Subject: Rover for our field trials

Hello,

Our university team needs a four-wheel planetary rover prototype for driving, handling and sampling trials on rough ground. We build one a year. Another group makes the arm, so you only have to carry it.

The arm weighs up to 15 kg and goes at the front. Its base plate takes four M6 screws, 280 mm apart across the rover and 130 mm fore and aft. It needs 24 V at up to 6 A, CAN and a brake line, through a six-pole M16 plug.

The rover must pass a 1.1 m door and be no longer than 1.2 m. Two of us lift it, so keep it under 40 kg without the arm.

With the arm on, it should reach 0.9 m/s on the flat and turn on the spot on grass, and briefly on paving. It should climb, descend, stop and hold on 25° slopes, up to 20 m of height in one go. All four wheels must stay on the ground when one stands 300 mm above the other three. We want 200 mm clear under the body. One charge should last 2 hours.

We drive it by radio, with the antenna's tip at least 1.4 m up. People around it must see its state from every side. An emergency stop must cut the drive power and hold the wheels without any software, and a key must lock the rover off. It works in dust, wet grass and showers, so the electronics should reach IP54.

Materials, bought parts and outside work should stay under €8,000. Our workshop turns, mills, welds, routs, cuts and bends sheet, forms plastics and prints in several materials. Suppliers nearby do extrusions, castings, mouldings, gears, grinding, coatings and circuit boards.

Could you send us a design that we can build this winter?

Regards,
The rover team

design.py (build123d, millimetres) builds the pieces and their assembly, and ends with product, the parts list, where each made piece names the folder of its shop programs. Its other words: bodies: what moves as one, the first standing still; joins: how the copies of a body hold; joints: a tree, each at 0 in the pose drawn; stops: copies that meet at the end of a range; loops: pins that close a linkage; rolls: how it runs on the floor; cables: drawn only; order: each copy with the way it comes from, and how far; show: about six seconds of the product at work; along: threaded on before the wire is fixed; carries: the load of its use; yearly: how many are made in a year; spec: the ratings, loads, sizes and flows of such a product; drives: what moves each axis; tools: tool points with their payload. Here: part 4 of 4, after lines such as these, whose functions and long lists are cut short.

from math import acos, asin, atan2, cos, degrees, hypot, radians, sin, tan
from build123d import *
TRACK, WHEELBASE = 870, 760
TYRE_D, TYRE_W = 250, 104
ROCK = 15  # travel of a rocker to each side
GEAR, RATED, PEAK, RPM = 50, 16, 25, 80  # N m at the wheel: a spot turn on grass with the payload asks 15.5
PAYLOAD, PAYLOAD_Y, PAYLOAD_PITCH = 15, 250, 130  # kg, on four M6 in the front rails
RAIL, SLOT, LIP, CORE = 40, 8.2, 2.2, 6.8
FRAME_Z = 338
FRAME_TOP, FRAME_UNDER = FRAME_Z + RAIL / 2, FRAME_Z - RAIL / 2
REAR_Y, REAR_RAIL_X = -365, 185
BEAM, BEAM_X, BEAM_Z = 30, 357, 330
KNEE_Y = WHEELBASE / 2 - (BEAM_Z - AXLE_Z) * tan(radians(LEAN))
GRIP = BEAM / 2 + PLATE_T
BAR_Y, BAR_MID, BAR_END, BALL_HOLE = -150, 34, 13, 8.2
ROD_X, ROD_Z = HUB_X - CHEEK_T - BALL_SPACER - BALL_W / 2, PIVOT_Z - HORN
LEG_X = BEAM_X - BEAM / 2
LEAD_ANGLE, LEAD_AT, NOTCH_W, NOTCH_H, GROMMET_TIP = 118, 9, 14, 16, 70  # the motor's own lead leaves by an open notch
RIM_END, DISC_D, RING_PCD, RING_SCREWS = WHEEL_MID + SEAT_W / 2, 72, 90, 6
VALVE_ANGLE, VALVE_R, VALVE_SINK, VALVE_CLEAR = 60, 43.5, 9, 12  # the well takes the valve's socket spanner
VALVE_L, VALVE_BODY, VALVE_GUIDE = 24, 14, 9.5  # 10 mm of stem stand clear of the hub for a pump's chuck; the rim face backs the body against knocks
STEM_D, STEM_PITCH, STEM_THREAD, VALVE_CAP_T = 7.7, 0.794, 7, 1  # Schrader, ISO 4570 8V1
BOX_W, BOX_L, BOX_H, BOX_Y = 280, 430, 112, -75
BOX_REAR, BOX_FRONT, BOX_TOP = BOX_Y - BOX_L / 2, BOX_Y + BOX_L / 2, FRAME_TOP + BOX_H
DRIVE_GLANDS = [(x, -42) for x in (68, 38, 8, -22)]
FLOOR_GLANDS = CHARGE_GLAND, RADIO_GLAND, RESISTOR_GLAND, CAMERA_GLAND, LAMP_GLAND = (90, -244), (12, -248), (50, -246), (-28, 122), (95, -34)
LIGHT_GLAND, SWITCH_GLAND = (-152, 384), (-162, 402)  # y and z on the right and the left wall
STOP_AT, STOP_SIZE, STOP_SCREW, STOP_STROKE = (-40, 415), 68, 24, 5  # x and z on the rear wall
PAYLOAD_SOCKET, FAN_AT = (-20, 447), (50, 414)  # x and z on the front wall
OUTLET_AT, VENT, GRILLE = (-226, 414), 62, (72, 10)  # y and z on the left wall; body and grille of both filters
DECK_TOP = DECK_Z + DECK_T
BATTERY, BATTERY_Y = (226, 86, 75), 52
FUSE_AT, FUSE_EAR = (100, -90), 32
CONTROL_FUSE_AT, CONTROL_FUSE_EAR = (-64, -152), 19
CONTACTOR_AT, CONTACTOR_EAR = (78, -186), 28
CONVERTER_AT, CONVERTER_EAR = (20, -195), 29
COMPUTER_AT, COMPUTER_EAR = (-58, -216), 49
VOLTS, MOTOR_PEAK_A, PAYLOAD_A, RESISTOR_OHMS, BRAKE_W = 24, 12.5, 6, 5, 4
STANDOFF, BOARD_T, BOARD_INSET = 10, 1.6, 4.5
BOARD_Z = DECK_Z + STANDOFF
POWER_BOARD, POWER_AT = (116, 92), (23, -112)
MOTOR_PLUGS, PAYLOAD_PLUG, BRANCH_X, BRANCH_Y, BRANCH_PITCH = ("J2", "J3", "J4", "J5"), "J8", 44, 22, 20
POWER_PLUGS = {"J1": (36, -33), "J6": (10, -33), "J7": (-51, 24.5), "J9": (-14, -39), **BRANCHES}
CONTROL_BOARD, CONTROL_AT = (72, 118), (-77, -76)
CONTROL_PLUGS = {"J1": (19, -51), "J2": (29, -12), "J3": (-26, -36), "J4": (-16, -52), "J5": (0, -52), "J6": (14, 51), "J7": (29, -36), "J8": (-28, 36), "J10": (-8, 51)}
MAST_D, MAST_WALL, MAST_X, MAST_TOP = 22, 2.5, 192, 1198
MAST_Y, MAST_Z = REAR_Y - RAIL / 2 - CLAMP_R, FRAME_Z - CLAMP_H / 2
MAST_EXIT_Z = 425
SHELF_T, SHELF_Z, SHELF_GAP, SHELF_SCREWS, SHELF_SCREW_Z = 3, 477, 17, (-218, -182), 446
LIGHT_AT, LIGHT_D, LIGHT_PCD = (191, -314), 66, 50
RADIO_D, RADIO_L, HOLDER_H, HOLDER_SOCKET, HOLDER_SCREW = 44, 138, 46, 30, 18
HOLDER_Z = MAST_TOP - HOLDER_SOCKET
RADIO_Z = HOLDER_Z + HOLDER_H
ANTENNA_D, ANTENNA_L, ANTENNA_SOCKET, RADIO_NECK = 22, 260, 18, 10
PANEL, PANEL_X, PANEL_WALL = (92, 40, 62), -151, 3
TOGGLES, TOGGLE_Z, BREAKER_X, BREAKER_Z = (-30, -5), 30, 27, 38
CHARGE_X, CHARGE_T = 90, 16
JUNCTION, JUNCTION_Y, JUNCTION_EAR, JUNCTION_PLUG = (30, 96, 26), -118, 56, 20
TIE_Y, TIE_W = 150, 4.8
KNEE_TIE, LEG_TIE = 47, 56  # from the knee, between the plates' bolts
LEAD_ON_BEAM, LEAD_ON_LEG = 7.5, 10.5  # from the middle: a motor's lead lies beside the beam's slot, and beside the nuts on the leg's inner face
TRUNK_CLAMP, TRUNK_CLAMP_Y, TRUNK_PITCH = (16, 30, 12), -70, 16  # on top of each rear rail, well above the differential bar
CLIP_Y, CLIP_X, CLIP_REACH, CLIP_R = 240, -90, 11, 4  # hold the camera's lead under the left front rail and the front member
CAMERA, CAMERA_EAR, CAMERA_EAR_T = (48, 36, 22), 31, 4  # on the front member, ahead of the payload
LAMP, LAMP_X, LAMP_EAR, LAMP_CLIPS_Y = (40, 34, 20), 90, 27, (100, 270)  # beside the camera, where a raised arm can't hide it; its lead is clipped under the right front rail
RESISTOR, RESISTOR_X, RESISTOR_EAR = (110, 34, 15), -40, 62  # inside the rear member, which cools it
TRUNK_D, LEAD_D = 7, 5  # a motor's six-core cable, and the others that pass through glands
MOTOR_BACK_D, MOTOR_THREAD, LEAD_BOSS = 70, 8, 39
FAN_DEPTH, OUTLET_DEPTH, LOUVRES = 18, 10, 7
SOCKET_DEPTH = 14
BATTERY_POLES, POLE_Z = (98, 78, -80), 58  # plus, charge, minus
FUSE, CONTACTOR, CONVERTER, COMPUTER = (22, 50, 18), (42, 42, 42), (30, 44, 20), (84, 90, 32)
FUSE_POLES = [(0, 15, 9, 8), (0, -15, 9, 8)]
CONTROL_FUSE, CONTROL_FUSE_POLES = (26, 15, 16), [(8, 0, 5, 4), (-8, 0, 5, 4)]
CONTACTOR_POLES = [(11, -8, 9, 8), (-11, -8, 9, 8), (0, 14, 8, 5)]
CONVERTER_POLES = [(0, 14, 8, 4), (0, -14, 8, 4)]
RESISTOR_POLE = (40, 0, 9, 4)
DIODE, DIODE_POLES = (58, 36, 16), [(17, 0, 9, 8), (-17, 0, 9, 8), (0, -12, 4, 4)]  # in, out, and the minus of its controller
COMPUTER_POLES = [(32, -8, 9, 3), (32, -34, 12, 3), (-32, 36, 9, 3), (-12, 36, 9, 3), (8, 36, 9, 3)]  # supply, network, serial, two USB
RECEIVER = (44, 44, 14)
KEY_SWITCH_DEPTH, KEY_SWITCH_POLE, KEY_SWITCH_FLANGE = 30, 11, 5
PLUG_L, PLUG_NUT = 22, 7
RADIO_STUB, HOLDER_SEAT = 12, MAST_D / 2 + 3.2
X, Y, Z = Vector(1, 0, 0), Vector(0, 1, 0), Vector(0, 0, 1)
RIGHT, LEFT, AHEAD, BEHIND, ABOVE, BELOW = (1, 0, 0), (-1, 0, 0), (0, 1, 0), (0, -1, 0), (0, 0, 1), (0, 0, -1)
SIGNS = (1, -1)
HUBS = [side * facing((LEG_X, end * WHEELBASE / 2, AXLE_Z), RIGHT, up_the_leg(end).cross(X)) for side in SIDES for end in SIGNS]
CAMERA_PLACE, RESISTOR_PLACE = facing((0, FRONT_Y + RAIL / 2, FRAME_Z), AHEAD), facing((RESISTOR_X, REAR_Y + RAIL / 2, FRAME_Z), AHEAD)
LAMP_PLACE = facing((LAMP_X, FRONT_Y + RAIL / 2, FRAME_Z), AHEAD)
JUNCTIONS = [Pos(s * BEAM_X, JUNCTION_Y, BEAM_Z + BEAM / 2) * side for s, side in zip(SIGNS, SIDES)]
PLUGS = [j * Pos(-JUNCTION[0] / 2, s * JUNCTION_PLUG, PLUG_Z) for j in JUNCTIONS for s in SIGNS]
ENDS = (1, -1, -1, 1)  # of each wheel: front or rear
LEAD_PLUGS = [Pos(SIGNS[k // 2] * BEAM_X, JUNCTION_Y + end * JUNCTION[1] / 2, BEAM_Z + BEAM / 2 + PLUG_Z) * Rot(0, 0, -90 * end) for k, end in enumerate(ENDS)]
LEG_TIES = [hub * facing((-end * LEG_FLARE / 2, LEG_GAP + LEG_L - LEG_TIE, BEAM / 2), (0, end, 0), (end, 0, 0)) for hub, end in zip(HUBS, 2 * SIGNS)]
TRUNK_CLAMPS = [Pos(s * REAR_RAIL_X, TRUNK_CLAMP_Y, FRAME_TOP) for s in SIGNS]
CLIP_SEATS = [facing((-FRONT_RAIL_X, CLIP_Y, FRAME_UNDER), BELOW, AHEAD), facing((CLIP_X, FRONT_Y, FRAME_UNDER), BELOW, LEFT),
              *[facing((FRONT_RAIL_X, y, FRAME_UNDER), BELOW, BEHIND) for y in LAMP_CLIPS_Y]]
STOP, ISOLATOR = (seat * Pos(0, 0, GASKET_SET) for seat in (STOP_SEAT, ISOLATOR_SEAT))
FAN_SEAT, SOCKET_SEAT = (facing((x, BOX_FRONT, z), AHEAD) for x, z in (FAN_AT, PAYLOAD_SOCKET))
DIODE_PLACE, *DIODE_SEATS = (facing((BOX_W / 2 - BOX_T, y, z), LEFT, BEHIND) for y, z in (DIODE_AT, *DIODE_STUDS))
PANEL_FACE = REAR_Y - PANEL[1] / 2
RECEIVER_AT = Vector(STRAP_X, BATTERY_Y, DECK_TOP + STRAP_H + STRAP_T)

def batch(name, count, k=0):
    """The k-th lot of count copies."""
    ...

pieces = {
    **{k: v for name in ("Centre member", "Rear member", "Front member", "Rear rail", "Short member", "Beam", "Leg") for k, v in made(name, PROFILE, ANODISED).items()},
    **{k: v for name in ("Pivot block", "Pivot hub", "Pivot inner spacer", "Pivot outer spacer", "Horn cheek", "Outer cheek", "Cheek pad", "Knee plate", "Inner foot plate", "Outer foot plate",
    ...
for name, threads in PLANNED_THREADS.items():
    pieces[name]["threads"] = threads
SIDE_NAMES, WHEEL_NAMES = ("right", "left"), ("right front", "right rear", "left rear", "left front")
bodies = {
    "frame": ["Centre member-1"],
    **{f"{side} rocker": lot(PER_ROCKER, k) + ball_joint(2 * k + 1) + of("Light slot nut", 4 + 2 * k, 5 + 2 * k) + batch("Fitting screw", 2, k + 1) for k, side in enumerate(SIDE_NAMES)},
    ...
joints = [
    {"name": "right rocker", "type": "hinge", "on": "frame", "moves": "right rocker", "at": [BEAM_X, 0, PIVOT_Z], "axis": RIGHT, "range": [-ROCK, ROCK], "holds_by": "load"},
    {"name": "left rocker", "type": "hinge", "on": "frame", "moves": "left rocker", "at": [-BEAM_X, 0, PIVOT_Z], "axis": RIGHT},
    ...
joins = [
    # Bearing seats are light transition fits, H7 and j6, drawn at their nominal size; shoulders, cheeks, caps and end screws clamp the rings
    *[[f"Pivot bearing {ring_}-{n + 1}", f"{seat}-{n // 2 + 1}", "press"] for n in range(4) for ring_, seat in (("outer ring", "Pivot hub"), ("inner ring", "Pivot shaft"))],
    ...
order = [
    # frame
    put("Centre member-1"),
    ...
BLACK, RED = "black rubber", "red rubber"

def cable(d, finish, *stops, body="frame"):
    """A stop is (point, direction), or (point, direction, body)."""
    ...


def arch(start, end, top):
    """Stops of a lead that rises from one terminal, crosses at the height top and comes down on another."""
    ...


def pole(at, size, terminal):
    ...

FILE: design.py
def socket(at, plug, aside=0):
    return Vector(at[0] + plug[0] + aside, at[1] + plug[1], BOARD_Z + BOARD_T + 2)


power = {ref: socket(POWER_AT, plug) for ref, plug in POWER_PLUGS.items()}
control = {ref: socket(CONTROL_AT, plug) for ref, plug in CONTROL_PLUGS.items()}
fuse_in, fuse_out = (pole(FUSE_AT, FUSE, t) for t in FUSE_POLES)
control_fuse_in, control_fuse_out = (pole(CONTROL_FUSE_AT, CONTROL_FUSE, t) for t in CONTROL_FUSE_POLES)
contactor_out, contactor_in, coil = (pole(CONTACTOR_AT, CONTACTOR, t) for t in CONTACTOR_POLES)
converter_in, converter_out = (pole(CONVERTER_AT, CONVERTER, t) for t in CONVERTER_POLES)
computer_in, network, serial, camera_port, receiver_port = (pole(COMPUTER_AT, COMPUTER, t) for t in COMPUTER_POLES)
battery_plus, battery_charge, battery_minus = (Vector(x, BATTERY_Y - BATTERY[1] / 2 - 8, DECK_TOP + POLE_Z) for x in BATTERY_POLES)
isolator_in, isolator_out = (ISOLATOR.position + Vector(-s * KEY_SWITCH_POLE, KEY_SWITCH_DEPTH + 10, 0) for s in SIGNS)
resistor_lead = (RESISTOR_PLACE * Pos(*RESISTOR_POLE[:2], RESISTOR[2] + RESISTOR_POLE[3])).position
diode_in, diode_out, diode_minus = ((DIODE_PLACE * Pos(x, y, DIODE[2] + h)).position for x, y, _, h in DIODE_POLES)
camera_lead = CAMERA_PLACE.position + Vector(-CAMERA[0] / 2, CAMERA[2] / 2, -10)
rail_clip, front_clip, *lamp_clips = ((seat * Pos(0, CLIP_REACH, CLIP_R)).position for seat in CLIP_SEATS)
lamp_lead = (LAMP_PLACE * Pos(0, LAMP[1] / 2, LAMP[2] / 2)).position  # in its underside

fan_lead = FAN_SEAT.position + Vector(-VENT / 2 + 4, -FAN_DEPTH, VENT / 2 - 5)
GLAND_IN, GLAND_OUT = FRAME_TOP + 12, FRAME_TOP - 27
PANEL_LEAD = Vector(PANEL_X + BREAKER_X - 2, PANEL_FACE + 20, FRAME_TOP + BREAKER_Z)
TOGGLE_LEADS = [Vector(PANEL_X + x, PANEL_FACE + 18, FRAME_TOP + TOGGLE_Z) for x in TOGGLES]


def trunk(k):
    """From the power board through the floor, in a loop under the box, up to its clamp on the rail, and with slack for the rocker's travel to its plug."""
    s, (x, y), plug = SIGNS[k // 2], DRIVE_GLANDS[k], (PLUGS[k] * Pos(-PLUG_L, 0, 0)).position
    clamp = (TRUNK_CLAMPS[k // 2] * Pos(0, ENDS[k] * TRUNK_PITCH / 2, TRUNK_CLAMP[2] / 2)).position
    enters, leaves = (clamp + X * s * side * TRUNK_CLAMP[0] / 2 for side in (-1, 1))
    riser, low, rocker = Vector(s * (BOX_W / 2 + 6), clamp.Y, FRAME_Z - 6), (294, 272, 278, 292)[k], f"{SIDE_NAMES[k // 2]} rocker"
    return cable(TRUNK_D, BLACK, *arch(power[MOTOR_PLUGS[k]], (x, y, GLAND_IN), 398), ((x, y, GLAND_OUT), -Z), (((x + riser.X) / 2, (y + clamp.Y) / 2, low), (riser.X - x, clamp.Y - y, 0)), (riser, Z), (enters, X * s), (leaves, X * s),
                 ((leaves + plug) / 2 - Z * 27, (plug - leaves) + Y * (plug.Y - leaves.Y) / 2, rocker), (plug, X * s, rocker))


def motor_lead(k):
    """From its plug in the junction along the beam, in a loop over the knee between two ties, and down the leg's inner face into the drive.
    The run from the leg's tie to the grommet is drawn up to 130 mm at most, 12 less than it would need to touch the tyre."""
    s, end, hub, top = SIGNS[k // 2], ENDS[k], HUBS[k], BEAM_Z + BEAM / 2
    along = lambda x, y, z, way: ((s * x, end * y, z), (s * way[0], end * way[1], way[2]))
    local = lambda point, way: ((hub * Pos(*point)).position, (hub * Pos(*way)).position - hub.position)
    tied = lambda y: along(BEAM_X - LEAD_ON_BEAM, y, top + TRUNK_D / 2, AHEAD)
    inward = -Vector(cos(radians(LEAD_ANGLE)), sin(radians(LEAD_ANGLE)), 0)
    notch = lambda r: local(Z * LEAD_AT - inward * r, inward)
    start = [((LEAD_PLUGS[k] * Pos(-PLUG_L, 0, 0)).position, Y * end), *([along(BEAM_X - 2, 0, top + 11, (0, 1, -0.1)), tied(TIE_Y)] if end > 0 else [])]
    knee = [tied(KNEE_Y - KNEE_TIE), along(BEAM_X - 7, KNEE_Y + 10, top + 28, (0, 1, 0)), along(BEAM_X - 18, KNEE_Y + 37, top - 6, (-0.35, -0.05, -1))]
    leg = [((LEG_TIES[k] * Pos(LEAD_ON_LEG, GRIP + TRUNK_D / 2, 0)).position, local((0, 0, 0), (0, -1, 0))[1])]
    if k % 2:  # the notch is on the leg's outer side
        leg += [local((-30, 112, -12), (-0.45, -1, 0.2))]
    else:
        leg += [local((-17, 120, -9), (-0.9, -1, 0.15))]
    return cable(TRUNK_D, BLACK, *start, *knee, *leg, notch(GROMMET_TIP + 1), notch(LEAD_BOSS), body=f"{SIDE_NAMES[k // 2]} rocker")


def plus_loop(k):
    """A motor's plus lead, looped out of the junction for a current clamp. It is set in sealant where it leaves, which isn't drawn."""
    junction, s = JUNCTIONS[k // 2], SIGNS[k % 2]
    ends = [(junction * Pos(s * 6, s * y, JUNCTION[2])).position for y in (-22, 40)]
    return cable(4, RED, *arch(*ends, ends[0].Z + 18), body=f"{SIDE_NAMES[k // 2]} rocker")


# Rails
#   24 V drive rail: battery 20 Ah (protected at 80 A) > 60 A main fuse > key isolator > contactor > 100 A blocking diode > 85 A studs J1 and J6
#     of the power board, by 10 mm2 leads and links with ring lugs; 32 A rated, 56 A with all four motors at peak and the payload on.
#     The diode lets nothing back from the motors, to the pack or to the control rail; its thin lead is its controller's minus.
#   24 V control rail: contactor's live stud > 4 mm2 lead > 5 A control fuse > control board J1 > 3 A breaker on the switch panel (J3); 2.3 A.
#   Charging: the pack's own fused port > two-core lead > shrouded socket on the rear member; 10 A.
#   12 V: converter, 5 A, from control board J7 through the first toggle; feeds the computer, and the radio over its network cable.
#   3.3 V: step-down module on the control board, 0.6 A, proof to 72 V; USB 5 V from the computer for camera and satellite receiver.
# Loads and inputs
#   Wheel motors 1 to 4, each with its own driver, encoder and brake: power board J2 to J5, 15 A fuse each, 8 A rated and 12.5 A peak, by a cable
#     of 2 x 1.5 mm2 and two 0.25 mm2 pairs (CAN, brake) through the rocker's junction. At the board the pairs have a small plug of their own.
#   Payload: the same six cores from power board J8 to the socket on the front wall, behind a switch on that board; 7.5 A fuse, 6 A.
#   Stop button: two NC contacts, four cores to J4. The first feeds the contactor's coil (J5), the pre-charge and, through a diode, the four
#     brake coils; the second lies in the brakes' return. So a press cuts the drive rail and lets the springs apply the brakes without software,
#     even if a brake core touches the drive rail outside the box. The isolator and a pack that trips take the supply from the same chain.
#   Start: with the payload off the controller fills the drive rail through 22 ohm, to 88 % against the idle drivers, and reads it behind that
#     resistor. At 80 % it closes the contactor, switches the payload on and lifts the brakes; it gives up after 0.3 s. A rail that stays up
#     with the coil off shows a welded contactor.
#   Downhill: on slopes over 10 degrees, read from the computer's inertial sensor, the controller holds 0.4 m/s, forward or backward,
#     so that the braking resistor gets no more than it bears for good.
#   Stack light, and the front lamp in parallel from the same plug: three low-side switches, J6. Fan: J10. Computer: RS-232, J8. Second toggle: mode input, J3.
#   CAN, brakes, pre-charge, the payload's switch and the rail's voltage: control board J2 to power board J7, eight cores, pin to pin.
# A line below is one sheath with all its cores, plus and minus; only supply leads, plus loops and the switch panel's links are single. Lugs and plugs aren't drawn
cables = [
    cable(7, RED, (battery_plus, -Y), (fuse_in + Vector(0, 32, 32), -Y), (fuse_in, -Z)),
    cable(7, RED, (fuse_out, Z), (fuse_out + Vector(-26, -48, 70), (-0.7, -1, 0)), (isolator_in + Y * 25, (0, -1, -0.1)), (isolator_in, -Y)),
    cable(7, RED, (isolator_out, Y), (contactor_in + Vector(0, -4, -2), (0, 1, -0.3))),
    cable(7, RED, (contactor_out, Z), (diode_in, X)),
    cable(7, RED, (diode_out, -X), (power["J1"] + Z * 14, -Z), (power["J1"], -Z)),
    cable(2, BLACK, (diode_minus, -X), (power["J6"] + Vector(26, -14, 38), (-1, 0.5, -0.7)), (power["J6"] + Vector(5, -5, 0), -Z)),
    cable(7, BLACK, (battery_minus, -Y), (battery_minus + Vector(24, -90, -2), (0.6, -1, 0)), (power["J6"] + Vector(-34, 10, 42), (1, -0.3, 0)), (power["J6"], -Z)),
    cable(4, RED, *arch(contactor_in, control_fuse_in, 432)),
    cable(2.5, RED, *arch(control_fuse_out, socket(CONTROL_AT, CONTROL_PLUGS["J1"], -2), 398)),
    cable(2.5, BLACK, *arch(power["J6"] + Vector(-4, 4, 0), socket(CONTROL_AT, CONTROL_PLUGS["J1"], 2), 392)),
    cable(4, BLACK, (power["J7"], Z), (power["J7"] + Vector(2, -4, 26), (-0.1, -0.3, 1)), ((power["J7"] + control["J2"]) / 2 + Vector(0, -8, 38), -X),
          (control["J2"] + Vector(-2, -4, 26), (-0.1, 0.3, -1)), (control["J2"], -Z)),
    cable(TRUNK_D, BLACK, (power[PAYLOAD_PLUG], Z), (power[PAYLOAD_PLUG] + Z * 40, Z), ((PAYLOAD_SOCKET[0] + 4, -50, PAYLOAD_SOCKET[1]), (-0.05, 1, 0)), (SOCKET_SEAT.position - Y * SOCKET_DEPTH, Y)),
    cable(LEAD_D, BLACK, (power["J9"], Z), (power["J9"] + Vector(20, -18, 26), (1, -1, 0)), ((RESISTOR_GLAND[0] - 3, RESISTOR_GLAND[1] + 26, 397), (0.1, -1, 0)),
          ((*RESISTOR_GLAND, GLAND_IN), -Z), ((*RESISTOR_GLAND, GLAND_OUT), -Z), ((RESISTOR_GLAND[0] - 16, RESISTOR_GLAND[1] - 16, 311), (-1, -1, 0)),
          (resistor_lead + Vector(6, 30, -8), (-0.4, -1, 0.5)), (resistor_lead, -Y)),
    cable(3, BLACK, (control["J10"], Z), (control["J10"] + Z * 20, Z), ((-30, -22, 432), (0.8, 0.3, 0.5)), ((8, 20, 444), (0.2, 1, 0)), ((16, 92, 444), (0.2, 1, 0)), (fan_lead, (0.6, 0.6, -1))),
    cable(4, BLACK, *arch(control["J5"], coil, 423)),
    cable(4, BLACK, *arch(control["J7"], converter_in, 418)),
    cable(4, BLACK, *arch(converter_out, computer_in, 414)),
    cable(4, BLACK, *arch(control["J8"], serial, 428)),
    cable(LEAD_D, BLACK, (control["J4"], Z), (control["J4"] + Vector(12, -42, 46), (0.4, -1, 0)), ((STOP_AT[0], BOX_REAR + 25, STOP_AT[1]), -Y), (STOP.position, -Y)),
    cable(LEAD_D, BLACK, (control["J3"], Z), ((control["J3"].X, SWITCH_GLAND[0] + 24, SWITCH_GLAND[1]), -Y), ((14 - BOX_W / 2, *SWITCH_GLAND), -X), ((-23 - BOX_W / 2, *SWITCH_GLAND), -X),
          ((-186, SWITCH_GLAND[0] - 23, SWITCH_GLAND[1]), -Y), ((-186, -280, PANEL_LEAD.Z), -Y), ((-166, -300, PANEL_LEAD.Z), X), (PANEL_LEAD + Vector(-20, 65, 0), X), (PANEL_LEAD + Y * 45, -Y), (PANEL_LEAD, -Y)),
    cable(2, RED, (PANEL_LEAD - Z * 14, Y), (PANEL_LEAD + Vector(-15, 9, -14), -X), (TOGGLE_LEADS[1] + X * 4, -Y)),
    cable(2, RED, (TOGGLE_LEADS[1] - X * 4, Y), ((TOGGLE_LEADS[0] + TOGGLE_LEADS[1]) / 2 + Y * 8.5, -X), (TOGGLE_LEADS[0] + X * 4, -Y)),
    cable(2, BLACK, (TOGGLE_LEADS[0], Y), (TOGGLE_LEADS[0] + Vector(14, 14, -8), X), (PANEL_LEAD + Vector(-12, 12, -17), X), (PANEL_LEAD + Vector(2, 0, -17), -Y)),
    cable(LEAD_D, BLACK, (control["J6"], Z), (control["J6"] + Vector(45, -25, 66), (1, -0.6, 0)), ((72, LIGHT_GLAND[0] + 8, 418), (1, -0.4, -0.8)), ((BOX_W / 2 - 12, *LIGHT_GLAND), X), ((BOX_W / 2 + 23, *LIGHT_GLAND), X),
          ((184, LIGHT_GLAND[0] - 22, 378), (0, -1, -0.3)), ((188, -270, 368), -Y), ((*LIGHT_AT, 410), Z), ((*LIGHT_AT, SHELF_Z + SHELF_T), Z)),
    cable(LEAD_D, BLACK, (camera_port, Z), (camera_port + Vector(-6, 55, 54), (-0.15, 1, 0)), ((CAMERA_GLAND[0] - 4, 96, 446), (0.2, 1, 0)), ((*CAMERA_GLAND, 420), -Z), ((*CAMERA_GLAND, GLAND_OUT), -Z),
          ((CAMERA_GLAND[0] - 17, CAMERA_GLAND[1] + 12, 311), (-1, 0.7, 0)), (rail_clip - Y * 20, Y), (rail_clip, Y), ((rail_clip.X, front_clip.Y - 30, rail_clip.Z), Y), (front_clip - X * 8, X), (front_clip + X * 5, X),
          ((-54, camera_lead.Y - 5, front_clip.Z + 4), (1, 0.5, 0.5)), (camera_lead, X)),
    cable(LEAD_D, BLACK, *arch(socket(CONTROL_AT, CONTROL_PLUGS["J6"], 5.5), (*LAMP_GLAND, GLAND_IN), 395), ((*LAMP_GLAND, GLAND_OUT), -Z), ((LAMP_GLAND[0] + 9, LAMP_GLAND[1] + 28, 303), (0.3, 1, 0)),
          (lamp_clips[0] - Y * 20, Y), (lamp_clips[0], Y), (lamp_clips[1] + Y * 8, Y), (lamp_lead - Vector(0, 32, 22), Y), (lamp_lead, Z)),
    cable(4, BLACK, (receiver_port, Z), (receiver_port + Vector(22, 50, 58), (0.5, 1, 0)), (RECEIVER_AT + Vector(0, -RECEIVER[1] / 2, 6), Y)),
    cable(LEAD_D, BLACK, *arch(network, (*RADIO_GLAND, network.Z), network.Z + 19), ((*RADIO_GLAND, GLAND_OUT), -Z), ((60, -312, 284), (1, -1.4, 0)), ((118, -396, 322), (0.3, -0.3, 1)),
          ((150, -420, 385), (0.7, -0.6, 1)), ((MAST_X - 18, MAST_Y - 34, MAST_EXIT_Z - 16), (1, 0, 0.7)), ((MAST_X, MAST_Y - 9, MAST_EXIT_Z), (0, 1, 0.4)), ((MAST_X, MAST_Y + 3, MAST_EXIT_Z + 18), Z),
          ((MAST_X + 5.5, MAST_Y, HOLDER_Z), Z), ((MAST_X + 5.5, MAST_Y, RADIO_Z - RADIO_STUB), Z)),
    cable(LEAD_D, RED, (battery_charge, -Y), ((108, -150, 452), -Y), ((CHARGE_GLAND[0] + 4, CHARGE_GLAND[1] + 36, 440), (-0.2, -1, -0.5)), ((*CHARGE_GLAND, 395), -Z), ((*CHARGE_GLAND, GLAND_OUT), -Z), ((CHARGE_GLAND[0], -277, 311), -Y),
          ((CHARGE_GLAND[0] - 2, -306, 345), Z), ((CHARGE_X + 4, -340, 379), -Y), ((CHARGE_X, -372, 379), -Y), ((CHARGE_X, REAR_Y - (RAIL + CHARGE_T) / 2, FRAME_Z + 19), -Z)),
    cable(3, "brass", *[((MAST_X, MAST_Y, RADIO_Z + RADIO_L + z), Z) for z in (RADIO_NECK, ANTENNA_SOCKET)]),  # no cable: the centre pin of the N connector
    *[trunk(k) for k in range(4)], *[motor_lead(k) for k in range(4)], *[plus_loop(k) for k in range(4)],
]

WHEEL_JOINTS = [f"{wheel} wheel" for wheel in WHEEL_NAMES]

product = {
    "name": "Four-wheel planetary rover prototype",
    "yearly": 1,
    "pieces": pieces,
    "bodies": bodies,
    "joins": joins,
    "joints": joints,
    "loops": [{"between": [f"{side} tie rod", "differential bar"], "type": "ball", "at": [s * ROD_X, BAR_Y, ROD_Z], "axis": ABOVE} for s, side in zip(SIGNS, SIDE_NAMES)],
    "stops": [{"joint": "right rocker", "at": -s * ROCK, "between": ["Differential bar-1", buffer]} for s, buffer in zip(ENDS, batch("Buffer", 4))],
    "drives": [{"joint": joint, "by": [f"Wheel motor case-{n}", f"Wheel motor output-{n}"], "rated": RATED, "peak": PEAK, "speed": 6 * RPM, "brake": True} for n, joint in enumerate(WHEEL_JOINTS, 1)],
    "rolls": {"along": AHEAD, "wheels": [[joint, f"Tyre-{n}"] for n, joint in enumerate(WHEEL_JOINTS, 1)]},
    "tools": [{"on": "Short member-1", "at": [0, PAYLOAD_Y, FRAME_TOP], "payload_kg": PAYLOAD}],  # no arm is fitted: its base plate spans the front rails and takes the four slot nuts
    "carries": [{"on": ["Short member-1", "Short member-2"], "newtons": 10 * PAYLOAD}],
    "cables": cables,
    "order": order,
    "show": [
        {"light": True, "seconds": 0.4},
        {"move": {"roll": 400}, "seconds": 1.2},
        {"move": {"roll": 650, "right rocker": ROCK * 0.6}, "seconds": 0.9},
        {"move": {"roll": 950, "right rocker": -ROCK * 0.6}, "seconds": 1.2},
        {"move": {"roll": 1200, "right rocker": 0}, "seconds": 0.9},
        {"move": {"roll": 0}, "seconds": 1.8},
        {"move": {"stop button": STOP_STROKE}, "seconds": 0.3},
        {"move": {"isolator key": 90}, "seconds": 0.5},
    ],
    "spec": {
        "grams": 32000,
        "size": [2 * (LEG_X + RIM_END - VALVE_SINK + VALVE_L + VALVE_CAP_T), WHEELBASE + TYRE_D, None],  # across the valve caps
        "volts": VOLTS, "run_hours": 2,
        "loads": [{"joint": joint, "newton_metres": PEAK} for joint in WHEEL_JOINTS],
    },
}
